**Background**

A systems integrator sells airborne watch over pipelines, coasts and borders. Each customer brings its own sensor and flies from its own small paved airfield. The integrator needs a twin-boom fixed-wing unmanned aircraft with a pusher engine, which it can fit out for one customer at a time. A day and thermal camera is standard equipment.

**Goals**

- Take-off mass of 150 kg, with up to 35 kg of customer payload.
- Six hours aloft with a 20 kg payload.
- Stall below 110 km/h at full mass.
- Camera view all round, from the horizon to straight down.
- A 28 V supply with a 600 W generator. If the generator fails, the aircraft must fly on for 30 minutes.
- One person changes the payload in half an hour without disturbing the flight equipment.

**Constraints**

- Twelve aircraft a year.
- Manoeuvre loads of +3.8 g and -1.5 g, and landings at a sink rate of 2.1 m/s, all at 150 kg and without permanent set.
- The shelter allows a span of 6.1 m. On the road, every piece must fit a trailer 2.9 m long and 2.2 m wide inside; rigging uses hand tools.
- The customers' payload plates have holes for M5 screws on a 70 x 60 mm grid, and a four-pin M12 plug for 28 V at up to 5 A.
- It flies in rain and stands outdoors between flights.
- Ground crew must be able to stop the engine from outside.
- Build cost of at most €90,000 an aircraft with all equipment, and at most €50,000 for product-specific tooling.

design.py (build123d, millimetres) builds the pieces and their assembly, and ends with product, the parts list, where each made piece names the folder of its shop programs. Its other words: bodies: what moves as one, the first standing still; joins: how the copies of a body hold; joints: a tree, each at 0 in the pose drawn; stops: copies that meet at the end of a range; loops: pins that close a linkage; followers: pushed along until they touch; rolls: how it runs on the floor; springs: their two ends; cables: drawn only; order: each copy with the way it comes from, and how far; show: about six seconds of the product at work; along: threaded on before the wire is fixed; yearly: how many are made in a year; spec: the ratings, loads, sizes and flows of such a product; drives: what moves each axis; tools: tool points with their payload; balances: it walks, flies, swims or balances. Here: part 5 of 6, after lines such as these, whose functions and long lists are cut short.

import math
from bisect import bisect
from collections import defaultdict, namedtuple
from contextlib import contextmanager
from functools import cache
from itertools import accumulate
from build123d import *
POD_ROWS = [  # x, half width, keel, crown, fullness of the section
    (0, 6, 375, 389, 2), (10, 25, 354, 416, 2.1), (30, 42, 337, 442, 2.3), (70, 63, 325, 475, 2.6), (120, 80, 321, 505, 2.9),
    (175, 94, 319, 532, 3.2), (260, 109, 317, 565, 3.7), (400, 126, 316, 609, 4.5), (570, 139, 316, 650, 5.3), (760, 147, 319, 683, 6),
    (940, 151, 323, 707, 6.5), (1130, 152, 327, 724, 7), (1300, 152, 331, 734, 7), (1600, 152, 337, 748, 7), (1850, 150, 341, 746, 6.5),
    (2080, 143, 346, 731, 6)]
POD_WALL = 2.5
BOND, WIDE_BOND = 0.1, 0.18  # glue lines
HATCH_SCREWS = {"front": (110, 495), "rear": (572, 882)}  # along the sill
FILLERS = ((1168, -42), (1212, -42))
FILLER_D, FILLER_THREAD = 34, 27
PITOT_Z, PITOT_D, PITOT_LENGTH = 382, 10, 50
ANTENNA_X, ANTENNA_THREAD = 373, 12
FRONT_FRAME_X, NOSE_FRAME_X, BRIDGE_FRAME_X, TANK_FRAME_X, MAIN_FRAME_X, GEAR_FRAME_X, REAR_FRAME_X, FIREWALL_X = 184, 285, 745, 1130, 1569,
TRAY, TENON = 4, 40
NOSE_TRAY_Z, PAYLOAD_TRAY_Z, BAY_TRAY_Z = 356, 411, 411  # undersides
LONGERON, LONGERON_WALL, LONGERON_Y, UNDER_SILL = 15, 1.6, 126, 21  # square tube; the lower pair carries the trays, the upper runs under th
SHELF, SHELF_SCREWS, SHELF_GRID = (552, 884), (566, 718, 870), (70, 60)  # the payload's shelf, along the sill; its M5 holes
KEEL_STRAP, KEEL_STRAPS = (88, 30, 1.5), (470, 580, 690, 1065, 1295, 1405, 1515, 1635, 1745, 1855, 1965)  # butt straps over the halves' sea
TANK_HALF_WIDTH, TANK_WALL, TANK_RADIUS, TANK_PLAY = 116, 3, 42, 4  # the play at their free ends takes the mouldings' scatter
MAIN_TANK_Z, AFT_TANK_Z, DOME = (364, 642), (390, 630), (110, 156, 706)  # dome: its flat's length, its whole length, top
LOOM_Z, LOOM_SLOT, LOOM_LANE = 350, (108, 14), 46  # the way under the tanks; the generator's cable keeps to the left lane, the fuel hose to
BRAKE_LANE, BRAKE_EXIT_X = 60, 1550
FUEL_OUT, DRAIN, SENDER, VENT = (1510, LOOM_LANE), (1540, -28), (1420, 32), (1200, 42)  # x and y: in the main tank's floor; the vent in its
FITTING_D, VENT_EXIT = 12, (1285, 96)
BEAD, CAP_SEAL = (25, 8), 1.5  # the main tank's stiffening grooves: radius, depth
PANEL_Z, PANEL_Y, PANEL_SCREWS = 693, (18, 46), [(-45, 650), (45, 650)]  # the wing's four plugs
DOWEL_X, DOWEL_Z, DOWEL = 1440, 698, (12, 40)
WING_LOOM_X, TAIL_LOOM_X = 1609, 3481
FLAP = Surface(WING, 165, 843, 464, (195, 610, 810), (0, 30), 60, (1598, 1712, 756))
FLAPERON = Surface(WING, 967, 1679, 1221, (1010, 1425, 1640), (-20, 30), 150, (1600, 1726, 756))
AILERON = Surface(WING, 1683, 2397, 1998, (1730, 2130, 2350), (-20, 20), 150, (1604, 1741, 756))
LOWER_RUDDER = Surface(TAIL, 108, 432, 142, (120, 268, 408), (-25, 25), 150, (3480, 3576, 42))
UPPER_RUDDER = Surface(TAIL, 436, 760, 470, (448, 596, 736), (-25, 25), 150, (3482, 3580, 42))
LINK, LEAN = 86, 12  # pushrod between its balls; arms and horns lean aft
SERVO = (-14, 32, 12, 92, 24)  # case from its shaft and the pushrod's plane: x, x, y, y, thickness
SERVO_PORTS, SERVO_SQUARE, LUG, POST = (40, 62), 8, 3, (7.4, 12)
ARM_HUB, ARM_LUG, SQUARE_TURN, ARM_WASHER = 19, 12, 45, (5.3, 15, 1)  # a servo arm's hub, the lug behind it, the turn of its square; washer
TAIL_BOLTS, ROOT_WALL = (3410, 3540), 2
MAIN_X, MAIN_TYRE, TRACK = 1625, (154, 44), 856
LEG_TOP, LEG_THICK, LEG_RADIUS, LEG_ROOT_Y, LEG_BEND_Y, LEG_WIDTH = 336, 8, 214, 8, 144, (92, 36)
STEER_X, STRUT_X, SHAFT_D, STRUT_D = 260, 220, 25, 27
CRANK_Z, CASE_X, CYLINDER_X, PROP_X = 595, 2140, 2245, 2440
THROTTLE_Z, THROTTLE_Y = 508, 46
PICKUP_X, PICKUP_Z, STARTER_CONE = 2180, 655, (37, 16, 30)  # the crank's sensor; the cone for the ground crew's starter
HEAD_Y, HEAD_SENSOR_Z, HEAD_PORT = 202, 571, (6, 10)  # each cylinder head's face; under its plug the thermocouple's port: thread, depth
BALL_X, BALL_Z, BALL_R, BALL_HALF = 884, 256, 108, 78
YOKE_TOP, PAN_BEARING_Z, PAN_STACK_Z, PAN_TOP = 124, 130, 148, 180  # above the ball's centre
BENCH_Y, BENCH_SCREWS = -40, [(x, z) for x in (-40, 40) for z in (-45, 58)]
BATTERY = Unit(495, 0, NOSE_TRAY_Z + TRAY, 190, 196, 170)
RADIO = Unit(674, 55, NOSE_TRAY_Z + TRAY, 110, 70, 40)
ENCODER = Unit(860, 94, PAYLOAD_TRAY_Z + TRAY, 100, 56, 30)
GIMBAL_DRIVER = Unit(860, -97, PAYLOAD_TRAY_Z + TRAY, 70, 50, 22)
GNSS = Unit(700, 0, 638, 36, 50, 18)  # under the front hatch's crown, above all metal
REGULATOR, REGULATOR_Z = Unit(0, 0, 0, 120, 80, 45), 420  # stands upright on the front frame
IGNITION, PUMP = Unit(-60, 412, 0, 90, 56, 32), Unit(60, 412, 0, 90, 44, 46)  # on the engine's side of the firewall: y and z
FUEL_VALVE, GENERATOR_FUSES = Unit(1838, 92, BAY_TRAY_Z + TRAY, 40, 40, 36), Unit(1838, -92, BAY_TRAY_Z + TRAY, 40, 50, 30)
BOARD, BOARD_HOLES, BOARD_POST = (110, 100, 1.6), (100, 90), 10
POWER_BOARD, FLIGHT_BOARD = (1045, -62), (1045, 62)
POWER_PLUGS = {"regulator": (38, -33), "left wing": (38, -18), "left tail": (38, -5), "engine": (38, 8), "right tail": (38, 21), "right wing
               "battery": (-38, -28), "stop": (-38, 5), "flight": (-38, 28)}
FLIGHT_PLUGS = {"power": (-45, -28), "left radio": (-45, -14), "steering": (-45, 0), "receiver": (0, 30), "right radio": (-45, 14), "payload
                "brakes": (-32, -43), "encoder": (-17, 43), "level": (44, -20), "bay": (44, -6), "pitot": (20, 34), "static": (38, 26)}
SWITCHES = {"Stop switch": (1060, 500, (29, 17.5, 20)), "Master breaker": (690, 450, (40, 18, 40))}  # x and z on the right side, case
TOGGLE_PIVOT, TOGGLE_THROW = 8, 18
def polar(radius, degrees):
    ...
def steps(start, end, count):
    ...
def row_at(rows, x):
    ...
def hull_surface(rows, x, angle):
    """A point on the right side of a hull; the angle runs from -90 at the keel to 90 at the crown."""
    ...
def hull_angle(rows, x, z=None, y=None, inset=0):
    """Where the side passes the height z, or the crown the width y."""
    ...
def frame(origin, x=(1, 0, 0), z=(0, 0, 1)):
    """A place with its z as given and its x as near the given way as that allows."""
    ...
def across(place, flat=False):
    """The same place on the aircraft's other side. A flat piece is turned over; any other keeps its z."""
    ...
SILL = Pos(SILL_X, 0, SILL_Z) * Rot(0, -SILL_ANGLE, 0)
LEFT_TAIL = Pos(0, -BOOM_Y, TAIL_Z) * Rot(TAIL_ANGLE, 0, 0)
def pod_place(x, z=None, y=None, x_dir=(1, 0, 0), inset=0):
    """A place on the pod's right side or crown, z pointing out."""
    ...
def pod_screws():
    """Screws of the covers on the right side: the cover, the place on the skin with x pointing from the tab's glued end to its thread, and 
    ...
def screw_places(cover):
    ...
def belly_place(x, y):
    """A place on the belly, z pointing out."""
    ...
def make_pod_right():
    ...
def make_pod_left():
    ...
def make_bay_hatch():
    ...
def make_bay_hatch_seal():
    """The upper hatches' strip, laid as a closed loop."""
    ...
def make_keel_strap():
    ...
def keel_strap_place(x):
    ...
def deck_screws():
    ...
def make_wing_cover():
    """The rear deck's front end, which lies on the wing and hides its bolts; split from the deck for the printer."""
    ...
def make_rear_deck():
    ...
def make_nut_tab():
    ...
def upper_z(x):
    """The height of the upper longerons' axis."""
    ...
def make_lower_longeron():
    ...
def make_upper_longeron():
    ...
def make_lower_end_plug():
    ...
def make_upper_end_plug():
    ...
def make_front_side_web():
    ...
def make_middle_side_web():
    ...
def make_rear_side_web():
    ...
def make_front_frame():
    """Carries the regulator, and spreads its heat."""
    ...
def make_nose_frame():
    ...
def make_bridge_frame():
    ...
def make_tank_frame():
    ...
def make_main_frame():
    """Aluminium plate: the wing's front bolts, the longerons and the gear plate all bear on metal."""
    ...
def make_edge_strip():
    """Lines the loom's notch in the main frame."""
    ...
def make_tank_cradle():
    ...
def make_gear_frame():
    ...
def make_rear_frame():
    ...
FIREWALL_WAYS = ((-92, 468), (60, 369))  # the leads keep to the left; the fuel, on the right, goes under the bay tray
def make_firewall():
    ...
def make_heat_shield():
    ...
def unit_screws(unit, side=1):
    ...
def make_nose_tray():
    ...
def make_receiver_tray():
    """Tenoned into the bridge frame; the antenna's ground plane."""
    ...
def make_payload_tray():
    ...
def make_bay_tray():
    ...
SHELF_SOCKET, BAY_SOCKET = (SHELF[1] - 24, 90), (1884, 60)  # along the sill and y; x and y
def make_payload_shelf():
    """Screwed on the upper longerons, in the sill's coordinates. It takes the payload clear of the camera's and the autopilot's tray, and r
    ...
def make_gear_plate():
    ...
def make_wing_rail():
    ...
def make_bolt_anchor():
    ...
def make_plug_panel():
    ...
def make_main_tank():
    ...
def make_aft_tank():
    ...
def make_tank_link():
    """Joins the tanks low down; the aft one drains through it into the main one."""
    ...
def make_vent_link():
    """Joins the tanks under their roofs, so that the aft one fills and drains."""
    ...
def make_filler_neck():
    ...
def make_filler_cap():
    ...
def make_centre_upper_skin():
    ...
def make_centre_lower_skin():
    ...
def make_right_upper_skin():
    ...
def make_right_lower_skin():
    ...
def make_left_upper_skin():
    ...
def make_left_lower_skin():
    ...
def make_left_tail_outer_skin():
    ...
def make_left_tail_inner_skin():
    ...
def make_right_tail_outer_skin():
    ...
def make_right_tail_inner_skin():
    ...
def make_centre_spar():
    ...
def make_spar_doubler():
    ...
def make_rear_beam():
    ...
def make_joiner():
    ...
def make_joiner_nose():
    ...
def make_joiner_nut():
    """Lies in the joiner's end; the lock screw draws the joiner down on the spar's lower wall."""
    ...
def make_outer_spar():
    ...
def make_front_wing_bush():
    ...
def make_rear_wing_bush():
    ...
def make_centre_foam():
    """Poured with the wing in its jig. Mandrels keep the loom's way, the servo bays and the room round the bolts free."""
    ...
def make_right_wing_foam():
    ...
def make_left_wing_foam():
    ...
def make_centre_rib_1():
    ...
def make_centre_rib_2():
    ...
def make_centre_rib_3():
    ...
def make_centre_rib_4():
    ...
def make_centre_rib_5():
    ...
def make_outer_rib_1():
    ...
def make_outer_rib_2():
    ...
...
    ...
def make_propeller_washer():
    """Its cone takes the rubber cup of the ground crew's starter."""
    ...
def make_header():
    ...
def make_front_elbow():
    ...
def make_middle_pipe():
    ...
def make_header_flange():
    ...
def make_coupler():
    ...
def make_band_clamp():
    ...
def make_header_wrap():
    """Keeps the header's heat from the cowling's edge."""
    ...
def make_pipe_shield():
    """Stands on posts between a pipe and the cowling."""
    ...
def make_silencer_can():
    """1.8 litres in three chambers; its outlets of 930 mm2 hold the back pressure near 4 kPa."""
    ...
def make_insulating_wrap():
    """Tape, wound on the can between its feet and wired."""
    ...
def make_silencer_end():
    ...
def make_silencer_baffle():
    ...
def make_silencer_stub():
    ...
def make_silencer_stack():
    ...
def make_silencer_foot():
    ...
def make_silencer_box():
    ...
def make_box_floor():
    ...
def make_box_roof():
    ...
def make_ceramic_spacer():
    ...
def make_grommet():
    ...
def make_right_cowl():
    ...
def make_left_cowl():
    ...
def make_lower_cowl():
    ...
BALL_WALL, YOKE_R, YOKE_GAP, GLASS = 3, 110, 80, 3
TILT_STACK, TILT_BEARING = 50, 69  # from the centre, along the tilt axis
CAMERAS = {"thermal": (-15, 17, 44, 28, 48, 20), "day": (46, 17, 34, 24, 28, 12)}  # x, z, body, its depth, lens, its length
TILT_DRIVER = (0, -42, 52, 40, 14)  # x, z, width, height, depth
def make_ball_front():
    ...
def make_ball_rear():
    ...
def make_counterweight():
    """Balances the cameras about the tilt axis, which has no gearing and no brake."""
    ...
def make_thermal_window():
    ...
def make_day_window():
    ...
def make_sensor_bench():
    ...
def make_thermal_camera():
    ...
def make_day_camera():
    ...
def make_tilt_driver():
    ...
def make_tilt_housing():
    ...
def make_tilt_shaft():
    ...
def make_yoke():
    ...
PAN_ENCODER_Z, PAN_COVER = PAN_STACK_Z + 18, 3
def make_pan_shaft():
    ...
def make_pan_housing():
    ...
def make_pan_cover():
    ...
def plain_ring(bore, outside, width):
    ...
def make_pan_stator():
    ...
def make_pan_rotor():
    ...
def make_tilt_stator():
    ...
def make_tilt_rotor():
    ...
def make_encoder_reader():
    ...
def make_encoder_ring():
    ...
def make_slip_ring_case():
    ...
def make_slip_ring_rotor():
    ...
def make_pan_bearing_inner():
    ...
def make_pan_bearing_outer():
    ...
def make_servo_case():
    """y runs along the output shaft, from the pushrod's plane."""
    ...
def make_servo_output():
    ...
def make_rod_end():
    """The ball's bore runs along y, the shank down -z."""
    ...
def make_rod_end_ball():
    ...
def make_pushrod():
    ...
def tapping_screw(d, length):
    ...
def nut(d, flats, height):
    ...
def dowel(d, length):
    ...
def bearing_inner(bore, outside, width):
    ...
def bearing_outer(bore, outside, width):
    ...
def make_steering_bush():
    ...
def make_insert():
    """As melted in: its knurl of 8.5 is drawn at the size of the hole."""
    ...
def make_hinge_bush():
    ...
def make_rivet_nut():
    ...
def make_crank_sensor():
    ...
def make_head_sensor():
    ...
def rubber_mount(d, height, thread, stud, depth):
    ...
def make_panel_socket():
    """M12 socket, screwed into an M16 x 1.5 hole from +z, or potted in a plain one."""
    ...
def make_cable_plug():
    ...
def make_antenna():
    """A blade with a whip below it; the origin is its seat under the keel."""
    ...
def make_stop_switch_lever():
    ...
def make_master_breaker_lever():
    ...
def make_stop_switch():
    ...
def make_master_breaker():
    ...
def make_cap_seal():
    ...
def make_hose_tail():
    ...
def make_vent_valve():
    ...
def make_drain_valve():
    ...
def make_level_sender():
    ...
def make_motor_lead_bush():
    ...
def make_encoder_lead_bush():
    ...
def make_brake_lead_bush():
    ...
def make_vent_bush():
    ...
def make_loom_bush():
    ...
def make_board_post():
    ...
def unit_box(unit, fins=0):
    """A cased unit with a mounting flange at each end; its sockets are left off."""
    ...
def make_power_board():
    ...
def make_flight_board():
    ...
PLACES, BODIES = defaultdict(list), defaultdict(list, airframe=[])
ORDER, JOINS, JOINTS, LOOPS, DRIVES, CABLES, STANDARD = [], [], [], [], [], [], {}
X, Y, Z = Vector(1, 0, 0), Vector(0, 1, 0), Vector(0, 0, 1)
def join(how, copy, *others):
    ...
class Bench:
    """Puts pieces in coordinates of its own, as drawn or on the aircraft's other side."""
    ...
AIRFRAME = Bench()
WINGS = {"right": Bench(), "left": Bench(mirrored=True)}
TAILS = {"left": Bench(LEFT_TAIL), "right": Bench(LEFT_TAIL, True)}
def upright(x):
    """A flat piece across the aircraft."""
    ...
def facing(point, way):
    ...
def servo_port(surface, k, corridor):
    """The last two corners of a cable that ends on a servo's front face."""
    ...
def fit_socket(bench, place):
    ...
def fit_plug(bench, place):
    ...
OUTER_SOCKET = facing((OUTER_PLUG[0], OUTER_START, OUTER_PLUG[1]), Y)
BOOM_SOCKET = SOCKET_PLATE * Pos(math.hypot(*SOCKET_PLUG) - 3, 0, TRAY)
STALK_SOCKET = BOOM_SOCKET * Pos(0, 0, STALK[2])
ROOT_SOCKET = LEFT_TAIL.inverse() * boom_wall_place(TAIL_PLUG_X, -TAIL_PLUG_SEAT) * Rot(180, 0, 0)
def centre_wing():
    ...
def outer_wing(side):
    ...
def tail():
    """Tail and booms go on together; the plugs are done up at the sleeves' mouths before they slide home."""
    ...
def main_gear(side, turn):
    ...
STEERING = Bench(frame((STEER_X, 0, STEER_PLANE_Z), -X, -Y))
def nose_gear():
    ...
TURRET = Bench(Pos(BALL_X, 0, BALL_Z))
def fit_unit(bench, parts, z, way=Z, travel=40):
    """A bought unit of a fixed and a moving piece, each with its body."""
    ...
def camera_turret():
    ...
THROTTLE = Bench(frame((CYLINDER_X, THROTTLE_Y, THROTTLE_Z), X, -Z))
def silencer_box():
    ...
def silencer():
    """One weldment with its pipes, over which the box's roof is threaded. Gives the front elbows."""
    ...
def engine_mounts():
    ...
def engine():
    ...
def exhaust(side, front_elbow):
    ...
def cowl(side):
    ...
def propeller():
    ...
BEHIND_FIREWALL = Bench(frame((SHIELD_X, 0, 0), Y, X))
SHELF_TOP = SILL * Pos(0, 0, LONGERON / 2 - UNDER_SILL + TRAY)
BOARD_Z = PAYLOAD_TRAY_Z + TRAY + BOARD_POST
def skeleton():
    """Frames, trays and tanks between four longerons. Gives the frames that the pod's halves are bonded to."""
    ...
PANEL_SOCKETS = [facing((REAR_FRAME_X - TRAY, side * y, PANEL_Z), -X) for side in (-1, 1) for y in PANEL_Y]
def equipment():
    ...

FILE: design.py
def pod_side(side, frames):
    w = WINGS[side]
    with w.group(f"pod {side}", Y, 200):
        half = w.fit(f"Pod {side}", glue=frames)
        for cover, place, depth in pod_screws():
            if cover != "bay" or side == "right":
                w.fit("Nut tab", place * Pos(0, 0, -depth), -Plane(place).z_dir, 20, [half])
        join("glue", half, *w.fit_all("Brake lead bush", [belly_place(BRAKE_EXIT_X, BRAKE_LANE) * Pos(0, 0, BOND / 2)]))
        if side == "right":
            for x in KEEL_STRAPS:
                w.fit("Keel strap", keel_strap_place(x), Z, 10, [half])
            w.fit("Front frame", upright(FRONT_FRAME_X), -Y, 110, [half])
            join("glue", half, *w.fit_all("Vent bush", [belly_place(*VENT_EXIT) * Pos(0, 0, BOND / 2)]))
            for name, (x, z, _) in SWITCHES.items():
                panel = w.at(pod_place(x, z))
                lever, seat = f"{name} lever", -POD_WALL - BOND
                unit = fit_unit(panel, ((name, "airframe"), (lever, lever.lower())), seat, -Z)
                panel.hinge(name.lower(), "airframe", lever.lower(), (0, 0, seat + TOGGLE_PIVOT), Y, (0, TOGGLE_THROW), holds_by=unit)
                panel.fit_all("Washer M12", [Pos(0, 0, BOND / 2)], 35)
                panel.fit_all("Switch nut", [Pos(0, 0, BOND / 2 + 2.5)], 35)
        else:
            join("glue", half, "Front frame-1", *[f"Keel strap-{k + 1}" for k in range(len(KEEL_STRAPS))])
    return half


def cover_screws(cover):
    AIRFRAME.screws("Button screw", 4, 8, [place * Pos(0, 0, BOND) for place in screw_places(cover)])


def filler(x, y):
    z = max(hull_surface(POD_ROWS, at, hull_angle(POD_ROWS, at, y=abs(y) - 10)).Z for at in (x, x + FILLER_D / 2))
    AIRFRAME.fit("Filler neck", Pos(x, y, z + 0.3), Z, 45, ["Main tank-1", "Pod left-1"])
    AIRFRAME.fit("Cap seal", Pos(x, y, z + 3.3), Z, 10)
    AIRFRAME.fit("Filler cap", Pos(x, y, z + 3.3 + 0.85 * CAP_SEAL), Z, 20)  # squeezes its seal by 15%


def payload_shelf():
    top = Bench(SHELF_TOP)
    with top.group("payload shelf", Z, 200):
        top.fit("Payload shelf", Pos(0, 0, -TRAY))
        fit_socket(top, Pos(*SHELF_SOCKET))
    top.screws("Cap screw", 4, 12, [Pos(s, side * LONGERON_Y) for s in SHELF_SCREWS for side in (-1, 1)])


def aircraft():
    b = AIRFRAME
    frames = skeleton()
    equipment()
    camera_turret()
    payload_shelf()
    silencer_box()
    engine_mounts()
    front_elbows = silencer()
    engine()
    halves = [pod_side(side, frames) for side in WINGS]
    join("glue", *halves)
    cover_screws("side")
    for x, y in FILLERS:
        filler(x, y)
    keel = row_at(POD_ROWS, ANTENNA_X)[1]
    b.fit("Antenna", Pos(ANTENNA_X, 0, keel - 0.05), -Z, 25)
    for piece, lift in (("Washer M12", 0.42), ("Thin nut M12", 0.42 + 2.5)):
        b.fit_all(piece, [Pos(ANTENNA_X, 0, keel + POD_WALL + lift)])
        ORDER[-1]["path"] = [[0, 0, 52], [14, 0, 0], [0, 0, 300]]  # through the front hatch, past the steering servo
    main_gear("right", 0)
    main_gear("left", 180)
    nose_gear()
    centre_wing()
    for place in PANEL_SOCKETS:
        fit_plug(b, place)
    with b.group("rear deck", Z, 110):
        b.fit("Wing cover", way=-X, glue=[b.fit("Rear deck")])
    b.screws("Button screw", 4, 8, deck_screws())
    cover_screws("deck")
    b.lay("Bay hatch seal", how="threaded", glue=halves[:1])
    b.fit("Bay hatch", way=Y, travel=30)
    cover_screws("bay")
    b.fit("Lower cowl", way=-Z, travel=130)
    for side in WINGS:
        exhaust(side, front_elbows[side])
        cowl(side)
    cover_screws("cowl")
    propeller()
    tail()
    for side in WINGS:
        outer_wing(side)
    front = b.at(frame((FRONT_FRAME_X, 0, REGULATOR_Z), Z, -X))
    front.fit("Regulator", way=Z, travel=70)
    front.screws("Cap screw", 4, 8, [Pos(x, y, 3) for x, y in unit_screws(REGULATOR)])
    with b.group("nose", -X, 60):
        cap = b.fit("Nose cap")
        b.fit("Pitot tube", facing((0, 0, PITOT_Z), -X), -X, 30, [cap])
    cover_screws("nose")
    for cover in HATCH_SCREWS:
        b.lay(f"{cover.capitalize()} hatch seal", how="threaded", glue=halves)
        Bench(SILL).fit(f"{cover.capitalize()} hatch", way=Z, travel=60)
        cover_screws(cover)


aircraft()


# ======== Cables and hoses. Their lacing, and a service loop of 250 at each plug of the wings and booms, are left off

FUEL_HOSE = "#c9b24a rubber"


def from_board(board, plugs, name, height):
    """The first two corners of a cable that rises from a board's connector."""
    x, y = board[0] + plugs[name][0], board[1] + plugs[name][1]
    return [(x, y, BOARD_Z + BOARD[2]), (x, y, height)]


def onto(unit, dx, dy, height, side=1):
    """The last two corners of a cable that comes down on a unit's lid."""
    return [(unit.x + dx, side * (unit.y + dy), height), (unit.x + dx, side * (unit.y + dy), unit.z + unit.height)]


def terminal(switch, along=0):
    x, z, case = SWITCHES[switch]
    return (pod_place(x, z) * Pos(along, 0, -POD_WALL - BOND - case[2])).position


def to_nose(side, lane):
    """Under the shelf, through the bridge frame and between the longerons, so that the battery lifts out past it."""
    high, low = 484 + 9 * lane, 416 + 10 * lane
    return [(960, side * 72, high), (738, side * 72, high), (690, side * 72, low), (630, side * 108, low), (384, side * 108, low)]


def to_regulator(lane):
    z = 416 + 10 * lane
    return [(330, -68, z), (FRONT_FRAME_X - 22, -71, z), (FRONT_FRAME_X - 22, -REGULATOR.width / 2, z)]


def on_flight_board(name, height):
    return from_board(FLIGHT_BOARD, FLIGHT_PLUGS, name, height)


def under_tanks(lane):
    """Down behind the payload tray, and aft over the keel."""
    return [(1110, lane, 475), (1110, lane, LOOM_Z - 2), (1660, lane, LOOM_Z + 4)]


def avionics_cables():
    cable, flight = AIRFRAME.cable, on_flight_board
    power = lambda name, height: from_board(POWER_BOARD, POWER_PLUGS, name, height)
    (stop_x, stop_z, _), (master_x, master_z, _) = SWITCHES.values()
    cable(6, [(BATTERY.x + BATTERY.length / 2, 30, master_z), (master_x - 10, 30, master_z), terminal("Master breaker", -10)])
    cable(6, [*power("battery", 474), (790, -40, master_z + 8), (master_x + 10, -10, master_z), terminal("Master breaker", 10)])
    cable(6, [*power("regulator", 484), *to_nose(-1, 0), *to_regulator(0)])
    cable(5, [*power("flight", 462), *flight("power", 462)[::-1]])
    cable(3, [*power("stop", 500), (stop_x, 60, stop_z), terminal("Stop switch")])
    cable(3, [*flight("receiver", 480), (GNSS.x, 46, 480), (GNSS.x, 46, GNSS.z + 10), (GNSS.x, GNSS.width / 2, GNSS.z + 10)])
    cable(4, [*flight("gimbal", 468), *onto(GIMBAL_DRIVER, 25, -12, 468)])
    cable(4, [*flight("encoder", 470), *onto(ENCODER, 35, 4.5, 470)])
    cable(4, [*flight("steering", 502), *to_nose(-1, 2), (384, 0, STEER_PLANE_Z - SERVO_PORTS[0]), (STEER_X + LINK - SERVO[0], 0, STEER_PLANE_Z - SERVO_PORTS[0])])
    cable(4, [*flight("payload", 502), *[(SHELF_TOP * Pos(*SHELF_SOCKET, z)).position for z in (-45, -12)]])
    cable(4, [*flight("bay", 486), (1117, -16, 486), (1117, -16, LOOM_Z - 2), under_tanks(-16)[2], (1845, -16, 360), (*BAY_SOCKET, 362), (*BAY_SOCKET, BAY_TRAY_Z + TRAY - 12)])
    for lane, name in enumerate(("pitot", "static")):  # a tee in the static hose serves the pitot sensor's second port
        cable(4, [*flight(name, 484 + 9 * lane), *to_nose(1, lane), (330, 68, 416 + 10 * lane), (125, 56, 400 + 10 * lane), *[(x, 0, PITOT_Z - 2.5 + 5 * lane) for x in (60, 20)]], "clear")
    cable(4, [*onto(ENCODER, -35, -14, 466)[::-1], (738, 56, 466), *onto(RADIO, -30, 4, 440)])
    cable(4, [(RADIO.x, side * (RADIO.y - RADIO.width / 2), 380) for side in (1, -1)])
    for side, name in ((-1, "left radio"), (1, "right radio")):
        cable(4, [*flight(name, 476), *onto(RADIO, 30, 4, 476, side)])
        cable(3, [(ANTENNA_X, side * 2, row_at(POD_ROWS, ANTENNA_X)[1] + 14), (ANTENNA_X, side * 2, 370), (ANTENNA_X + 8, side * 105, 380), (RADIO.x, side * 105, 380),
                  (RADIO.x, side * (RADIO.y + RADIO.width / 2), 380)])


def brake_cable(side):
    """Out through the belly, and down the leg's inner face."""
    way, bush, radius = (1 if side == "right" else -1), belly_place(BRAKE_EXIT_X, BRAKE_LANE), LEG_RADIUS - 4
    leg = [(MAIN_X, LEG_BEND_Y + polar(radius, angle)[0], LEG_CENTRE_Z + polar(radius, angle)[1]) for angle in steps(82, 10, 6)]
    x, up = polar(30, 50)
    outside = [(1150, BRAKE_LANE, LOOM_Z), *[(bush * Pos(0, 0, z)).position for z in (-16, 16)], (BRAKE_EXIT_X + 4, LEG_BEND_Y - 10, LEG_TOP - 16), *leg,
               *[(MAIN_X + 1.6 * x, y, MAIN_TYRE[0] / 2 + 1.6 * up) for y in (LEG_AXLE_Y - LEG_THICK - 10, LEG_AXLE_Y + 6.5)], (MAIN_X + x, LEG_AXLE_Y + 6.5, MAIN_TYRE[0] / 2 + up)]
    AIRFRAME.cable(3, [*on_flight_board("brakes", 455), (1116, way * 38, 455), (1116, way * 38, LOOM_Z), *[WINGS[side].point(point) for point in outside]])


def tank_cables():
    cable, (x, y), top = AIRFRAME.cable, VENT, DOME[2] + 7
    cable(3, [*on_flight_board("level", 448), (1110, SENDER[1] - 4, 448), (1110, SENDER[1] - 4, LOOM_Z), (SENDER[0] - 60, SENDER[1], LOOM_Z + 2), (SENDER[0] - 13, SENDER[1], MAIN_TANK_Z[0] - 5)])
    groove, way_out = TANK_HALF_WIDTH - 2.5, belly_place(*VENT_EXIT)
    cable(6, [(x, y + 24, top), (x, 104, top), (x + 20, 127, 680), (VENT_EXIT[0], 124, 640), (VENT_EXIT[0], groove, 600), (VENT_EXIT[0], groove, 382), *[(way_out * Pos(0, 0, z)).position for z in (-16, 3)]], FUEL_HOSE)
    for x, y in FILLERS:  # straps that bond the necks to the frame
        cable(2, [(x, y - FILLER_D / 2, top + 1), (x, -104, top + 1), (x, -LONGERON_Y, 690), (x, -LONGERON_Y, upper_z(x) + LONGERON / 2)], "copper")


def turret_cables():
    cable, top = TURRET.cable, PAN_TOP + PAN_COVER + 2.5
    local = lambda points: [(x - BALL_X, y, z - BALL_Z) for x, y, z in points]
    cable(3, [(0, -32.7, PAN_STACK_Z + 14), (0, GIMBAL_DRIVER.y + GIMBAL_DRIVER.width / 2, PAN_STACK_Z + 14)])
    cable(2.5, [(0, -26.5, PAN_ENCODER_Z + 6), (0, -26.5, top + 14), *local(onto(GIMBAL_DRIVER, 20, 10, BALL_Z + top + 14))])
    cable(3, [(0, -4, top), (0, -4, top + 22), *local(onto(GIMBAL_DRIVER, 0, 0, BALL_Z + top + 22))])
    cable(3, [(0, 4, top), (0, 4, top + 22), *local(onto(ENCODER, 0, 4.5, BALL_Z + top + 22))])
    roof, arm, (x, z, *_) = YOKE_TOP - 12, YOKE_GAP + 17, TILT_DRIVER
    cable(3, [(0, 0, PAN_TOP + PAN_COVER - 34), (0, 0, roof), (arm, 0, roof), (arm, 0, 0), (x, 0, 0), (x, 0, z), (x, BENCH_Y, z)], bodies=["yoke"] * 4 + ["camera ball"])
    for side, face in ((1, TILT_STACK - 4.5), (-1, TILT_STACK + 4)):
        cable(3, [(x + side * 3, BENCH_Y, z), (x + side * 3, -15, z), (side * 25, -15, -20), (side * face, -15, -20)], bodies=["camera ball"])
    for (lens_x, lens_z, *_), dx in zip(CAMERAS.values(), (-2, 2)):
        cable(2, [(x + dx, BENCH_Y, z + 3), (x + dx, BENCH_Y + 9, z + 3), (lens_x, BENCH_Y + 9, lens_z), (lens_x, BENCH_Y, lens_z)], bodies=["camera ball"])


LOOM_RISE_X = 1822


def to_bay(lane):
    return [*under_tanks(lane), (LOOM_RISE_X, lane, LOOM_Z + 9), (LOOM_RISE_X, lane, 420)]


def loom(name):
    """From the power board to the bay behind the wing."""
    return [*from_board(POWER_BOARD, POWER_PLUGS, name, 475), *to_bay(6.4 * list(POWER_PLUGS).index(name) - 16)]


def engine_cables():
    cable, (left, right) = AIRFRAME.cable, FIREWALL_WAYS
    through = lambda way, dy, dz, end: [(x, way[0] + dy, way[1] + dz) for x in (FIREWALL_X - 50, SHIELD_X + end)]
    lid = lambda unit, dy, dz, out=0: BEHIND_FIREWALL.point((unit.x + dy, unit.y + dz, unit.height + out))
    top = lambda unit, y, out: BEHIND_FIREWALL.point((y, unit.y + unit.width / 2, out))
    flank = lambda unit, side: (unit.x + 8, side * (abs(unit.y) - unit.width / 2), unit.z + unit.height - 10)
    rear = lambda unit, out: (unit.x + unit.length / 2 + out, unit.y, unit.z + unit.height - 12)
    *branch, (x, lane, _) = loom("engine")
    cable(5, [*branch, (x, lane, 490), (1885, left[0] + 5, 490), *through(left, 5, 0, 22), top(IGNITION, left[0] + 5, 22)])
    cable(3, [*onto(FUEL_VALVE, 10, 0, 480)[::-1], (1860, left[0], 462), *through(left, 0, -6, 15), top(IGNITION, left[0], 15)])
    cable(7.5, [*[*to_nose(-1, 1), *to_regulator(1)][::-1], (1110, -LOOM_LANE, 493), *to_bay(-LOOM_LANE)[1:], flank(GENERATOR_FUSES, -1)])  # 3 x 2.5 mm2, PTFE
    cable(7.5, [rear(GENERATOR_FUSES, 0), rear(GENERATOR_FUSES, 40), *through(left, -4, 3, 50), (CASE_X - 4, -100, 520), (CASE_X - 4, -100, CRANK_Z), (CASE_X - 4, -39, CRANK_Z)])
    cable(3, [BEHIND_FIREWALL.point((unit.x + way * unit.length / 2, unit.y, 18)) for unit, way in ((IGNITION, 1), (PUMP, -1))])
    cable(3, [(PICKUP_X, 0, PICKUP_Z + 12), (PICKUP_X, 0, 690), (2075, -70, 690), (2075, -70, 470), top(IGNITION, -70, 22)])
    throttle_y = THROTTLE_Y - SERVO_PORTS[0]
    cable(4, [lid(IGNITION, 36, -12), lid(IGNITION, 36, -12, 40), (2110, throttle_y, 470), (2110, throttle_y, THROTTLE_Z), THROTTLE.point((SERVO[0] - LINK, SERVO_PORTS[0], 0))])
    for side in (-1, 1):
        cable(5, [lid(IGNITION, side * 22, 16), lid(IGNITION, side * 22, 16, 28), (2125, side * 86, 462), (CYLINDER_X - 59, side * 88, CRANK_Z - 15), (CYLINDER_X - 59, side * 222, CRANK_Z),
                  (CYLINDER_X - 11, side * 222, CRANK_Z)])
        cable(2.5, [lid(IGNITION, side * 10, -21), lid(IGNITION, side * 10, -21, 24), (2085, side * 100, 394), (2125, side * 114, 462), (CYLINDER_X - 59, side * 114, HEAD_SENSOR_Z - 9),
                    (CYLINDER_X - 59, side * 226, HEAD_SENSOR_Z), *[(CYLINDER_X, side * y, HEAD_SENSOR_Z) for y in (226, HEAD_Y + 10)]], "stainless steel")  # glass fibre under braid
    barb = (FUEL_OUT[0] + 24, LOOM_LANE, MAIN_TANK_Z[0] - 7)
    cable(8, [barb, (barb[0] + 26, LOOM_LANE, LOOM_Z + 3), *to_bay(LOOM_LANE)[2:], flank(FUEL_VALVE, 1)], FUEL_HOSE)
    cable(8, [FUEL_VALVE[:3], (*FUEL_VALVE[:2], 380), *through(right, 0, 0, 80), lid(PUMP, 30, 14, 34), lid(PUMP, 30, 14)], FUEL_HOSE)  # in fire sleeve from the firewall on
    cable(8, [lid(PUMP, -10, 8), lid(PUMP, -10, 8, 80), (CYLINDER_X, 8, 452), (CYLINDER_X, 8, THROTTLE_Z - 18)], FUEL_HOSE)


def wing_cables(side):
    cable, z, corridor = WINGS[side].cable, PANEL_Z, WING_LOOM_X
    plug_end = REAR_FRAME_X - TRAY - 38
    for name, y in zip(("tail", "wing"), PANEL_Y):
        y *= 1 if side == "right" else -1
        AIRFRAME.cable(5, [*loom(f"{side} {name}"), (LOOM_RISE_X, y, 600), (LOOM_RISE_X, y, z), (REAR_FRAME_X - TRAY + 12, y, z)])
    cable(5, [(plug_end, PANEL_Y[1], z), (corridor + 22, PANEL_Y[1], z), (corridor + 22, FLAP.rod - 40, z), (corridor, FLAP.rod - 5, z), *servo_port(FLAP, 0, corridor)])
    cable(5, [*servo_port(FLAP, 1, corridor)[::-1], (corridor, 640, z), (OUTER_PLUG[0], 760, OUTER_PLUG[1]), (OUTER_SOCKET * Pos(0, 0, -12)).position])
    stalk, socket = (BOOM_SOCKET * Pos(0, 0, -12)).position, (STALK_SOCKET * Pos(0, 0, -12)).position
    cable(5, [(plug_end, PANEL_Y[0], z), (corridor + 3, PANEL_Y[0], z), (corridor + 3, 130, z + 7), (corridor + 3, stalk.Y - 40, z + 7), (1660, stalk.Y, stalk.Z), stalk, socket])
    cable(5, [(OUTER_SOCKET * Pos(0, 0, 38)).position, (OUTER_PLUG[0], 970, OUTER_PLUG[1]), (corridor, 1040, z), *servo_port(FLAPERON, 0, corridor)])
    cable(5, [*servo_port(FLAPERON, 1, corridor)[::-1], *servo_port(AILERON, 0, corridor)])
    in_boom = lambda place: (LEFT_TAIL.inverse() * place).position
    start, root = across(STALK_SOCKET), lambda *at: (ROOT_SOCKET * Pos(*at)).position
    past_bush = in_boom(boom_wall_place(TAIL_BOLTS[0], 36) * Pos(0, 15, 0))
    TAILS[side].cable(4, [in_boom(start * Pos(0, 0, 38)), in_boom(start * Pos(0, 0, 120)), past_bush, root(0, 0, 58), root(0, 0, 38)])
    TAILS[side].cable(4, [root(0, 0, -12), root(0, 0, -55), (TAIL_LOOM_X, LOWER_RUDDER.rod, 0), *servo_port(LOWER_RUDDER, 0, TAIL_LOOM_X)])
    TAILS[side].cable(4, [*servo_port(LOWER_RUDDER, 1, TAIL_LOOM_X)[::-1], *servo_port(UPPER_RUDDER, 0, TAIL_LOOM_X)])


avionics_cables()
turret_cables()
tank_cables()
engine_cables()
for hand in WINGS:
    brake_cable(hand)
    wing_cables(hand)

if __name__ == "__main__":
    assembly = Compound(children=[
        *[place * part for part in [make_bridge_frame()] for place in PLACES["Bridge frame"]],  # Bridge frame
        *[place * part for part in [make_receiver_tray()] for place in PLACES["Receiver tray"]],  # Receiver tray
        *[place * part for part in [make_nose_tray()] for place in PLACES["Nose tray"]],  # Nose tray
        *[place * part for part in [make_nose_frame()] for place in PLACES["Nose frame"]],  # Nose frame
        *[place * part for part in [make_steering_block()] for place in PLACES["Steering block"]],  # Steering block
        *[place * part for part in [make_steering_bush()] for place in PLACES["Steering bush"]],  # Steering bush
        *[place * part for part in [make_steering_bracket()] for place in PLACES["Steering bracket"]],  # Steering bracket
        *[place * part for part in [make_steering_shaft()] for place in PLACES["Steering shaft"]],  # Steering shaft
        *[place * part for part in [make_steering_arm()] for place in PLACES["Steering arm"]],  # Steering arm
        *[place * part for part in [make_axle_cap()] for place in PLACES["Axle cap"]],  # Axle cap
        *[place * part for part in [make_servo_case()] for place in PLACES["Servo case"]],  # Servo case
        *[place * part for part in [make_servo_output()] for place in PLACES["Servo output"]],  # Servo output
        *[place * part for part in [make_long_arm()] for place in PLACES["Long arm"]],  # Long arm
        *[place * part for part in [plain_ring(*ARM_WASHER)] for place in PLACES["Arm washer"]],  # Arm washer
        *[place * part for part in [make_pushrod()] for place in PLACES["Pushrod"]],  # Pushrod
        *[place * part for part in [nut(4, 7, 2)] for place in PLACES["Lock nut"]],  # Lock nut
        *[place * part for part in [make_rod_end()] for place in PLACES["Rod end"]],  # Rod end
        *[place * part for part in [make_rod_end_ball()] for place in PLACES["Rod end ball"]],  # Rod end ball
        *[place * part for part in [tapping_screw(2.9, 9.5)] for place in PLACES["Tapping screw"]],  # Tapping screw
        *[place * part for part in [make_payload_tray()] for place in PLACES["Payload tray"]],  # Payload tray
        *[place * part for part in [make_tank_frame()] for place in PLACES["Tank frame"]],  # Tank frame
        *[place * part for part in [make_lower_longeron()] for place in PLACES["Lower longeron"]],  # Lower longeron
        *[place * part for part in [make_lower_end_plug()] for place in PLACES["Lower end plug"]],  # Lower end plug
        *[place * part for part in [make_upper_longeron()] for place in PLACES["Upper longeron"]],  # Upper longeron
        *[place * part for part in [make_upper_end_plug()] for place in PLACES["Upper end plug"]],  # Upper end plug
        *[place * part for part in [make_rivet_nut()] for place in PLACES["Rivet nut"]],  # Rivet nut
        *[place * part for part in [make_main_tank()] for place in PLACES["Main tank"]],  # Main tank
        *[place * part for part in [make_main_frame()] for place in PLACES["Main frame"]],  # Main frame
        *[place * part for part in [make_edge_strip()] for place in PLACES["Edge strip"]],  # Edge strip
        *[place * part for part in [make_drain_valve()] for place in PLACES["Drain valve"]],  # Drain valve
        *[place * part for part in [make_vent_valve()] for place in PLACES["Vent valve"]],  # Vent valve
        *[place * part for part in [make_level_sender()] for place in PLACES["Level sender"]],  # Level sender
        *[place * part for part in [make_tank_cradle()] for place in PLACES["Tank cradle"]],  # Tank cradle
        *[place * part for part in [make_tank_link()] for place in PLACES["Tank link"]],  # Tank link
        *[place * part for part in [make_vent_link()] for place in PLACES["Vent link"]],  # Vent link
        *[place * part for part in [make_bolt_anchor()] for place in PLACES["Bolt anchor"]],  # Bolt anchor
        *[place * part for part in [make_gear_plate()] for place in PLACES["Gear plate"]],  # Gear plate
        *[place * part for part in [make_gear_frame()] for place in PLACES["Gear frame"]],  # Gear frame
        *[place * part for part in [make_aft_tank()] for place in PLACES["Aft tank"]],  # Aft tank
        *[place * part for part in [make_hose_tail()] for place in PLACES["Hose tail"]],  # Hose tail
        *[place * part for part in [make_wing_rail()] for place in PLACES["Wing rail"]],  # Wing rail
        *[place * part for part in [make_rear_frame()] for place in PLACES["Rear frame"]],  # Rear frame
        *[place * part for part in [make_plug_panel()] for place in PLACES["Plug panel"]],  # Plug panel
        *[place * part for part in [make_panel_socket()] for place in PLACES["Panel socket"]],  # Panel socket
        *[place * part for part in [make_panel_socket()] for place in PLACES["Tail socket"]],  # Tail socket
        *[place * part for part in [make_bay_tray()] for place in PLACES["Bay tray"]],  # Bay tray
        *[place * part for part in [make_front_side_web()] for place in PLACES["Front side web"]],  # Front side web
        *[place * part for part in [make_middle_side_web()] for place in PLACES["Middle side web"]],  # Middle side web
        *[place * part for part in [make_rear_side_web()] for place in PLACES["Rear side web"]],  # Rear side web
        *[place * part for part in [make_firewall()] for place in PLACES["Firewall"]],  # Firewall
        *[place * part for part in [make_heat_shield()] for place in PLACES["Heat shield"]],  # Heat shield
        *[place * part for part in [unit_box(BATTERY)] for place in PLACES["Battery"]],  # Battery
        *[place * part for part in [unit_box(RADIO, 6)] for place in PLACES["Radio"]],  # Radio
        *[place * part for part in [unit_box(ENCODER, 4)] for place in PLACES["Video encoder"]],  # Video encoder
        *[place * part for part in [unit_box(GIMBAL_DRIVER)] for place in PLACES["Gimbal driver"]],  # Gimbal driver
        *[place * part for part in [unit_box(GNSS)] for place in PLACES["Satellite receiver"]],  # Satellite receiver
        *[place * part for part in [unit_box(FUEL_VALVE)] for place in PLACES["Fuel valve"]],  # Fuel valve
        *[place * part for part in [unit_box(GENERATOR_FUSES)] for place in PLACES["Generator fuses"]],  # Generator fuses
        *[place * part for part in [unit_box(IGNITION)] for place in PLACES["Ignition box"]],  # Ignition box

        *[place * part for part in [unit_box(PUMP)] for place in PLACES["Fuel pump"]],  # Fuel pump
        *[place * part for part in [make_board_post()] for place in PLACES["Board post"]],  # Board post
        *[place * part for part in [make_power_board()] for place in PLACES["Power board"]],  # Power board
        *[place * part for part in [make_flight_board()] for place in PLACES["Flight board"]],  # Flight board
        *[place * part for part in [rubber_mount(15, 15, 4, 10, 4)] for place in PLACES["Camera buffer"]],  # Camera buffer
        *[place * part for part in [make_pan_housing()] for place in PLACES["Pan housing"]],  # Pan housing
        *[place * part for part in [make_pan_bearing_outer()] for place in PLACES["Pan bearing outer ring"]],  # Pan bearing outer ring
        *[place * part for part in [make_pan_bearing_inner()] for place in PLACES["Pan bearing inner ring"]],  # Pan bearing inner ring
        *[place * part for part in [make_pan_shaft()] for place in PLACES["Pan shaft"]],  # Pan shaft
        *[place * part for part in [make_pan_stator()] for place in PLACES["Pan stator"]],  # Pan stator
        *[place * part for part in [make_pan_rotor()] for place in PLACES["Pan rotor"]],  # Pan rotor
        *[place * part for part in [make_encoder_reader()] for place in PLACES["Encoder reader"]],  # Encoder reader
        *[place * part for part in [make_encoder_ring()] for place in PLACES["Encoder ring"]],  # Encoder ring
        *[place * part for part in [make_pan_cover()] for place in PLACES["Pan cover"]],  # Pan cover
        *[place * part for part in [make_slip_ring_case()] for place in PLACES["Slip ring case"]],  # Slip ring case
        *[place * part for part in [make_slip_ring_rotor()] for place in PLACES["Slip ring rotor"]],  # Slip ring rotor
        *[place * part for part in [make_motor_lead_bush()] for place in PLACES["Motor lead bush"]],  # Motor lead bush
        *[place * part for part in [make_encoder_lead_bush()] for place in PLACES["Encoder lead bush"]],  # Encoder lead bush
        *[place * part for part in [make_yoke()] for place in PLACES["Yoke"]],  # Yoke
        *[place * part for part in [make_ball_front()] for place in PLACES["Ball front"]],  # Ball front
        *[place * part for part in [make_thermal_window()] for place in PLACES["Thermal window"]],  # Thermal window
        *[place * part for part in [make_day_window()] for place in PLACES["Day window"]],  # Day window
        *[place * part for part in [make_sensor_bench()] for place in PLACES["Sensor bench"]],  # Sensor bench
        *[place * part for part in [make_thermal_camera()] for place in PLACES["Thermal camera"]],  # Thermal camera
        *[place * part for part in [make_day_camera()] for place in PLACES["Day camera"]],  # Day camera
        *[place * part for part in [make_tilt_driver()] for place in PLACES["Tilt driver"]],  # Tilt driver
        *[place * part for part in [make_tilt_housing()] for place in PLACES["Tilt housing"]],  # Tilt housing
        *[place * part for part in [bearing_outer(25, 37, 7)] for place in PLACES["Bearing 6805 outer ring"]],  # Bearing 6805 outer ring
        *[place * part for part in [bearing_inner(25, 37, 7)] for place in PLACES["Bearing 6805 inner ring"]],  # Bearing 6805 inner ring
        *[place * part for part in [make_tilt_shaft()] for place in PLACES["Tilt shaft"]],  # Tilt shaft
        *[place * part for part in [make_tilt_stator()] for place in PLACES["Tilt stator"]],  # Tilt stator
        *[place * part for part in [make_tilt_rotor()] for place in PLACES["Tilt rotor"]],  # Tilt rotor
        *[place * part for part in [make_ball_rear()] for place in PLACES["Ball rear"]],  # Ball rear
        *[place * part for part in [make_counterweight()] for place in PLACES["Counterweight"]],  # Counterweight
        *[place * part for part in [tapping_screw(2.9, 22)] for place in PLACES["Long tapping screw"]],  # Long tapping screw
        *[place * part for part in [make_payload_shelf()] for place in PLACES["Payload shelf"]],  # Payload shelf
        *[place * part for part in [make_silencer_box()] for place in PLACES["Silencer box"]],  # Silencer box
        *[place * part for part in [make_box_floor()] for place in PLACES["Box floor"]],  # Box floor
        *[place * part for part in [rubber_mount(30, 20, 8, 20, 7)] for place in PLACES["Engine buffer"]],  # Engine buffer
        *[place * part for part in [plain_ring(8.4, 16, 1.6)] for place in PLACES["Washer M8"]],  # Washer M8
        *[place * part for part in [nut(8, 13, 9.2)] for place in PLACES["Locking nut M8"]],  # Locking nut M8
        *[place * part for part in [make_grommet()] for place in PLACES["Grommet"]],  # Grommet
        *[place * part for part in [make_ceramic_spacer()] for place in PLACES["Ceramic spacer"]],  # Ceramic spacer
        *[place * part for part in [make_silencer_can()] for place in PLACES["Silencer can"]],  # Silencer can
        *[place * part for part in [make_silencer_baffle()] for place in PLACES["Silencer baffle"]],  # Silencer baffle
        *[place * part for part in [make_silencer_end()] for place in PLACES["Silencer end"]],  # Silencer end
        *[place * part for part in [make_silencer_stub()] for place in PLACES["Silencer stub"]],  # Silencer stub
        *[place * part for part in [make_silencer_stack()] for place in PLACES["Silencer stack"]],  # Silencer stack
        *[place * part for part in [make_silencer_foot()] for place in PLACES["Silencer foot"]],  # Silencer foot
        *[place * part for part in [make_box_roof()] for place in PLACES["Box roof"]],  # Box roof
        *[place * part for part in [make_insulating_wrap()] for place in PLACES["Insulating wrap"]],  # Insulating wrap
        *[place * part for part in [make_engine()] for place in PLACES["Engine"]],  # Engine
        *[place * part for part in [make_crankshaft()] for place in PLACES["Crankshaft"]],  # Crankshaft
        *[place * part for part in [make_throttle_lever()] for place in PLACES["Throttle lever"]],  # Throttle lever
        *[place * part for part in [make_crank_sensor()] for place in PLACES["Crank sensor"]],  # Crank sensor
        *[place * part for part in [make_head_sensor()] for place in PLACES["Head sensor"]],  # Head sensor
        *[place * part for part in [make_generator_stator()] for place in PLACES["Generator stator"]],  # Generator stator
        *[place * part for part in [make_generator_rotor()] for place in PLACES["Generator rotor"]],  # Generator rotor
        *[place * part for part in [make_short_arm()] for place in PLACES["Short arm"]],  # Short arm
        *[place * part for part in [make_engine_standoff()] for place in PLACES["Engine standoff"]],  # Engine standoff
        *[place * part for part in [make_engine_plate()] for place in PLACES["Engine plate"]],  # Engine plate
        *[place * part for part in [make_pod_right()] for place in PLACES["Pod right"]],  # Pod right
        *[place * part for part in [make_nut_tab()] for place in PLACES["Nut tab"]],  # Nut tab
        *[place * part for part in [make_brake_lead_bush()] for place in PLACES["Brake lead bush"]],  # Brake lead bush
        *[place * part for part in [make_vent_bush()] for place in PLACES["Vent bush"]],  # Vent bush
        *[place * part for part in [make_keel_strap()] for place in PLACES["Keel strap"]],  # Keel strap
        *[place * part for part in [make_front_frame()] for place in PLACES["Front frame"]],  # Front frame
        *[place * part for part in [make_stop_switch()] for place in PLACES["Stop switch"]],  # Stop switch
        *[place * part for part in [make_stop_switch_lever()] for place in PLACES["Stop switch lever"]],  # Stop switch lever
        *[place * part for part in [plain_ring(13, 24, 2.5)] for place in PLACES["Washer M12"]],  # Washer M12
        *[place * part for part in [nut(12, 18, 6)] for place in PLACES["Switch nut"]],  # Switch nut
        *[place * part for part in [make_master_breaker()] for place in PLACES["Master breaker"]],  # Master breaker
        *[place * part for part in [make_master_breaker_lever()] for place in PLACES["Master breaker lever"]],  # Master breaker lever
        *[place * part for part in [make_pod_left()] for place in PLACES["Pod left"]],  # Pod left
        *[place * part for part in [make_filler_neck()] for place in PLACES["Filler neck"]],  # Filler neck
        *[place * part for part in [make_cap_seal()] for place in PLACES["Cap seal"]],  # Cap seal
        *[place * part for part in [make_filler_cap()] for place in PLACES["Filler cap"]],  # Filler cap
        *[place * part for part in [make_antenna()] for place in PLACES["Antenna"]],  # Antenna
        *[place * part for part in [nut(12, 18, 6)] for place in PLACES["Thin nut M12"]],  # Thin nut M12
        *[place * part for part in [make_leg_spacer()] for place in PLACES["Leg spacer"]],  # Leg spacer
        *[place * part for part in [make_main_leg()] for place in PLACES["Main leg"]],  # Main leg
        *[place * part for part in [make_leg_clamp()] for place in PLACES["Leg clamp"]],  # Leg clamp
        *[place * part for part in [make_main_axle()] for place in PLACES["Main axle"]],  # Main axle
        *[place * part for part in [nut(12, 18, 14.4)] for place in PLACES["Axle nut"]],  # Axle nut
        *[place * part for part in [make_brake_magnet()] for place in PLACES["Brake magnet"]],  # Brake magnet
        *[place * part for part in [make_brake_armature()] for place in PLACES["Brake armature"]],  # Brake armature
        *[place * part for part in [make_main_rim()] for place in PLACES["Main rim"]],  # Main rim
        *[place * part for part in [bearing_outer(15, 32, 9)] for place in PLACES["Bearing 6002 outer ring"]],  # Bearing 6002 outer ring
        *[place * part for part in [bearing_inner(15, 32, 9)] for place in PLACES["Bearing 6002 inner ring"]],  # Bearing 6002 inner ring
        *[place * part for part in [make_main_wheel_spacer()] for place in PLACES["Main wheel spacer"]],  # Main wheel spacer
        *[place * part for part in [make_main_tyre()] for place in PLACES["Main tyre"]],  # Main tyre
        *[place * part for part in [make_offset_clamp()] for place in PLACES["Offset clamp"]],  # Offset clamp
        *[place * part for part in [make_knuckle()] for place in PLACES["Knuckle"]],  # Knuckle
        *[place * part for part in [make_plunger()] for place in PLACES["Plunger"]],  # Plunger
        *[place * part for part in [make_nose_spring()] for place in PLACES["Nose spring"]],  # Nose spring
        *[place * part for part in [make_nose_strut()] for place in PLACES["Nose strut"]],  # Nose strut
        *[place * part for part in [make_fork_plate()] for place in PLACES["Fork plate"]],  # Fork plate
        *[place * part for part in [make_fork_pin()] for place in PLACES["Fork pin"]],  # Fork pin
        *[place * part for part in [make_nose_axle_collar()] for place in PLACES["Nose axle collar"]],  # Nose axle collar
        *[place * part for part in [make_nose_rim()] for place in PLACES["Nose rim"]],  # Nose rim
        *[place * part for part in [bearing_outer(8, 22, 7)] for place in PLACES["Bearing 608 outer ring"]],  # Bearing 608 outer ring
        *[place * part for part in [bearing_inner(8, 22, 7)] for place in PLACES["Bearing 608 inner ring"]],  # Bearing 608 inner ring
        *[place * part for part in [make_nose_wheel_spacer()] for place in PLACES["Nose wheel spacer"]],  # Nose wheel spacer
        *[place * part for part in [make_nose_tyre()] for place in PLACES["Nose tyre"]],  # Nose tyre
        *[place * part for part in [make_centre_spar()] for place in PLACES["Centre spar"]],  # Centre spar
        *[place * part for part in [make_spar_doubler()] for place in PLACES["Spar doubler"]],  # Spar doubler
        *[place * part for part in [make_centre_rib_1()] for place in PLACES["Centre rib 1"]],  # Centre rib 1
        *[place * part for part in [make_centre_rib_2()] for place in PLACES["Centre rib 2"]],  # Centre rib 2
        *[place * part for part in [make_rear_beam()] for place in PLACES["Rear beam"]],  # Rear beam
        *[place * part for part in [make_centre_rib_3()] for place in PLACES["Centre rib 3"]],  # Centre rib 3
        *[place * part for part in [make_centre_rib_4()] for place in PLACES["Centre rib 4"]],  # Centre rib 4
        *[place * part for part in [make_centre_rib_5()] for place in PLACES["Centre rib 5"]],  # Centre rib 5
        *[place * part for part in [make_loom_bush()] for place in PLACES["Loom bush"]],  # Loom bush
        *[place * part for part in [make_front_wing_bush()] for place in PLACES["Front wing bush"]],  # Front wing bush
        *[place * part for part in [make_rear_wing_bush()] for place in PLACES["Rear wing bush"]],  # Rear wing bush
        *[place * part for part in [make_centre_web()] for place in PLACES["Centre web"]],  # Centre web
        *[place * part for part in [make_wing_hinge()] for place in PLACES["Wing hinge"]],  # Wing hinge
        *[place * part for part in [make_hinge_bush()] for place in PLACES["Hinge bush"]],  # Hinge bush
        *[place * part for part in [make_boom_rib()] for place in PLACES["Boom rib"]],  # Boom rib
        *[place * part for part in [make_boom_socket()] for place in PLACES["Boom socket"]],  # Boom socket
        *[place * part for part in [make_socket_plate()] for place in PLACES["Socket plate"]],  # Socket plate
        *[place * part for part in [make_inner_boom_rib()] for place in PLACES["Inner boom rib"]],  # Inner boom rib
        *[place * part for part in [make_plug_stalk()] for place in PLACES["Plug stalk"]],  # Plug stalk
        *[place * part for part in [make_centre_lower_skin()] for place in PLACES["Centre lower skin"]],  # Centre lower skin
        *[place * part for part in [make_centre_upper_skin()] for place in PLACES["Centre upper skin"]],  # Centre upper skin
        *[place * part for part in [make_nut_strip()] for place in PLACES["Nut strip"]],  # Nut strip
        *[place * part for part in [make_centre_foam()] for place in PLACES["Centre foam"]],  # Centre foam
        *[place * part for part in [make_flap()] for place in PLACES["Flap"]],  # Flap
        *[place * part for part in [make_wing_end_rib()] for place in PLACES["Wing end rib"]],  # Wing end rib
        *[place * part for part in [make_wing_horn()] for place in PLACES["Wing horn"]],  # Wing horn
        *[place * part for part in [make_flap_wire()] for place in PLACES["Flap wire"]],  # Flap wire
        *[place * part for part in [make_right_flap_hatch()] for place in PLACES["Right flap hatch"]],  # Right flap hatch
        *[place * part for part in [make_right_boom_sleeve()] for place in PLACES["Right boom sleeve"]],  # Right boom sleeve
        *[place * part for part in [make_right_boom_nose()] for place in PLACES["Right boom nose"]],  # Right boom nose
        *[place * part for part in [make_left_flap_hatch()] for place in PLACES["Left flap hatch"]],  # Left flap hatch
        *[place * part for part in [make_left_boom_sleeve()] for place in PLACES["Left boom sleeve"]],  # Left boom sleeve
        *[place * part for part in [make_left_boom_nose()] for place in PLACES["Left boom nose"]],  # Left boom nose
        *[place * part for part in [make_cable_plug()] for place in PLACES["Cable plug"]],  # Cable plug
        *[place * part for part in [make_rear_deck()] for place in PLACES["Rear deck"]],  # Rear deck
        *[place * part for part in [make_wing_cover()] for place in PLACES["Wing cover"]],  # Wing cover
        *[place * part for part in [make_bay_hatch_seal()] for place in PLACES["Bay hatch seal"]],  # Bay hatch seal
        *[place * part for part in [make_bay_hatch()] for place in PLACES["Bay hatch"]],  # Bay hatch
        *[place * part for part in [make_lower_cowl()] for place in PLACES["Lower cowl"]],  # Lower cowl
        *[place * part for part in [make_header()] for place in PLACES["Header"]],  # Header
        *[place * part for part in [make_header_flange()] for place in PLACES["Header flange"]],  # Header flange
        *[place * part for part in [make_header_wrap()] for place in PLACES["Header wrap"]],  # Header wrap
        *[place * part for part in [make_coupler()] for place in PLACES["Coupler"]],  # Coupler
        *[place * part for part in [make_band_clamp()] for place in PLACES["Band clamp"]],  # Band clamp
        *[place * part for part in [make_middle_pipe()] for place in PLACES["Middle pipe"]],  # Middle pipe
        *[place * part for part in [make_front_elbow()] for place in PLACES["Front elbow"]],  # Front elbow
        *[place * part for part in [make_right_cowl()] for place in PLACES["Right cowl"]],  # Right cowl
        *[place * part for part in [make_pipe_shield()] for place in PLACES["Pipe shield"]],  # Pipe shield
        *[place * part for part in [make_left_cowl()] for place in PLACES["Left cowl"]],  # Left cowl
        *[place * part for part in [make_propeller()] for place in PLACES["Propeller"]],  # Propeller
        *[place * part for part in [make_propeller_washer()] for place in PLACES["Propeller washer"]],  # Propeller washer
        *[place * part for part in [make_boom()] for place in PLACES["Boom"]],  # Boom
        *[place * part for part in [make_front_boom_bush()] for place in PLACES["Front boom bush"]],  # Front boom bush
        *[place * part for part in [make_rear_boom_bush()] for place in PLACES["Rear boom bush"]],  # Rear boom bush
        *[place * part for part in [make_boom_ferrule()] for place in PLACES["Boom ferrule"]],  # Boom ferrule
        *[place * part for part in [make_boom_cap()] for place in PLACES["Boom cap"]],  # Boom cap
        *[place * part for part in [make_left_tail_root()] for place in PLACES["Left tail root"]],  # Left tail root
        *[place * part for part in [make_insert()] for place in PLACES["Tail insert"]],  # Tail insert
        *[place * part for part in [make_tail_spar()] for place in PLACES["Tail spar"]],  # Tail spar
        *[place * part for part in [make_tail_rib_1()] for place in PLACES["Tail rib 1"]],  # Tail rib 1
        *[place * part for part in [make_tail_rib_2()] for place in PLACES["Tail rib 2"]],  # Tail rib 2
        *[place * part for part in [make_tail_rib_3()] for place in PLACES["Tail rib 3"]],  # Tail rib 3
        *[place * part for part in [make_tail_rib_4()] for place in PLACES["Tail rib 4"]],  # Tail rib 4
        *[place * part for part in [make_tail_web()] for place in PLACES["Tail web"]],  # Tail web
        *[place * part for part in [make_tail_hinge()] for place in PLACES["Tail hinge"]],  # Tail hinge
        *[place * part for part in [make_left_tail_inner_skin()] for place in PLACES["Left tail inner skin"]],  # Left tail inner skin
        *[place * part for part in [make_left_tail_outer_skin()] for place in PLACES["Left tail outer skin"]],  # Left tail outer skin
        *[place * part for part in [make_ruddervator()] for place in PLACES["Ruddervator"]],  # Ruddervator
        *[place * part for part in [make_tail_end_rib()] for place in PLACES["Tail end rib"]],  # Tail end rib
        *[place * part for part in [make_tail_horn()] for place in PLACES["Tail horn"]],  # Tail horn
        *[place * part for part in [make_ruddervator_wire()] for place in PLACES["Ruddervator wire"]],  # Ruddervator wire
        *[place * part for part in [make_left_lower_rudder_hatch()] for place in PLACES["Left lower rudder hatch"]],  # Left lower rudder hatch
        *[place * part for part in [make_left_upper_rudder_hatch()] for place in PLACES["Left upper rudder hatch"]],  # Left upper rudder hatch
        *[place * part for part in [make_left_tail_top()] for place in PLACES["Left tail top"]],  # Left tail top
        *[place * part for part in [dowel(10, 40)] for place in PLACES["Tail dowel"]],  # Tail dowel
        *[place * part for part in [make_right_tail_root()] for place in PLACES["Right tail root"]],  # Right tail root
        *[place * part for part in [make_right_tail_inner_skin()] for place in PLACES["Right tail inner skin"]],  # Right tail inner skin
        *[place * part for part in [make_right_tail_outer_skin()] for place in PLACES["Right tail outer skin"]],  # Right tail outer skin
        *[place * part for part in [make_right_lower_rudder_hatch()] for place in PLACES["Right lower rudder hatch"]],  # Right lower rudder hatch
        *[place * part for part in [make_right_upper_rudder_hatch()] for place in PLACES["Right upper rudder hatch"]],  # Right upper rudder hatch
        *[place * part for part in [make_right_tail_top()] for place in PLACES["Right tail top"]],  # Right tail top
        *[place * part for part in [make_joiner()] for place in PLACES["Joiner"]],  # Joiner
        *[place * part for part in [make_joiner_nut()] for place in PLACES["Joiner nut"]],  # Joiner nut
        *[place * part for part in [make_joiner_nose()] for place in PLACES["Joiner nose"]],  # Joiner nose
        *[place * part for part in [make_outer_spar()] for place in PLACES["Outer spar"]],  # Outer spar
        *[place * part for part in [make_outer_rib_2()] for place in PLACES["Outer rib 2"]],  # Outer rib 2
        *[place * part for part in [make_outer_rib_1()] for place in PLACES["Outer rib 1"]],  # Outer rib 1
        *[place * part for part in [make_outer_rib_3()] for place in PLACES["Outer rib 3"]],  # Outer rib 3
        *[place * part for part in [make_outer_rib_4()] for place in PLACES["Outer rib 4"]],  # Outer rib 4
        *[place * part for part in [make_outer_rib_5()] for place in PLACES["Outer rib 5"]],  # Outer rib 5
        *[place * part for part in [make_outer_rib_6()] for place in PLACES["Outer rib 6"]],  # Outer rib 6
        *[place * part for part in [make_outer_rib_7()] for place in PLACES["Outer rib 7"]],  # Outer rib 7
        *[place * part for part in [dowel(*DOWEL)] for place in PLACES["Wing dowel"]],  # Wing dowel
        *[place * part for part in [make_outer_web()] for place in PLACES["Outer web"]],  # Outer web
        *[place * part for part in [make_right_lower_skin()] for place in PLACES["Right lower skin"]],  # Right lower skin
        *[place * part for part in [make_right_upper_skin()] for place in PLACES["Right upper skin"]],  # Right upper skin
        *[place * part for part in [make_right_wing_foam()] for place in PLACES["Right wing foam"]],  # Right wing foam
        *[place * part for part in [make_flaperon()] for place in PLACES["Flaperon"]],  # Flaperon
        *[place * part for part in [make_flaperon_wire()] for place in PLACES["Flaperon wire"]],  # Flaperon wire
        *[place * part for part in [make_right_flaperon_hatch()] for place in PLACES["Right flaperon hatch"]],  # Right flaperon hatch
        *[place * part for part in [make_aileron()] for place in PLACES["Aileron"]],  # Aileron
        *[place * part for part in [make_aileron_wire()] for place in PLACES["Aileron wire"]],  # Aileron wire
        *[place * part for part in [make_right_aileron_hatch()] for place in PLACES["Right aileron hatch"]],  # Right aileron hatch
        *[place * part for part in [make_right_tip()] for place in PLACES["Right tip"]],  # Right tip
        *[place * part for part in [make_left_lower_skin()] for place in PLACES["Left lower skin"]],  # Left lower skin
        *[place * part for part in [make_left_upper_skin()] for place in PLACES["Left upper skin"]],  # Left upper skin
        *[place * part for part in [make_left_wing_foam()] for place in PLACES["Left wing foam"]],  # Left wing foam
        *[place * part for part in [make_left_flaperon_hatch()] for place in PLACES["Left flaperon hatch"]],  # Left flaperon hatch
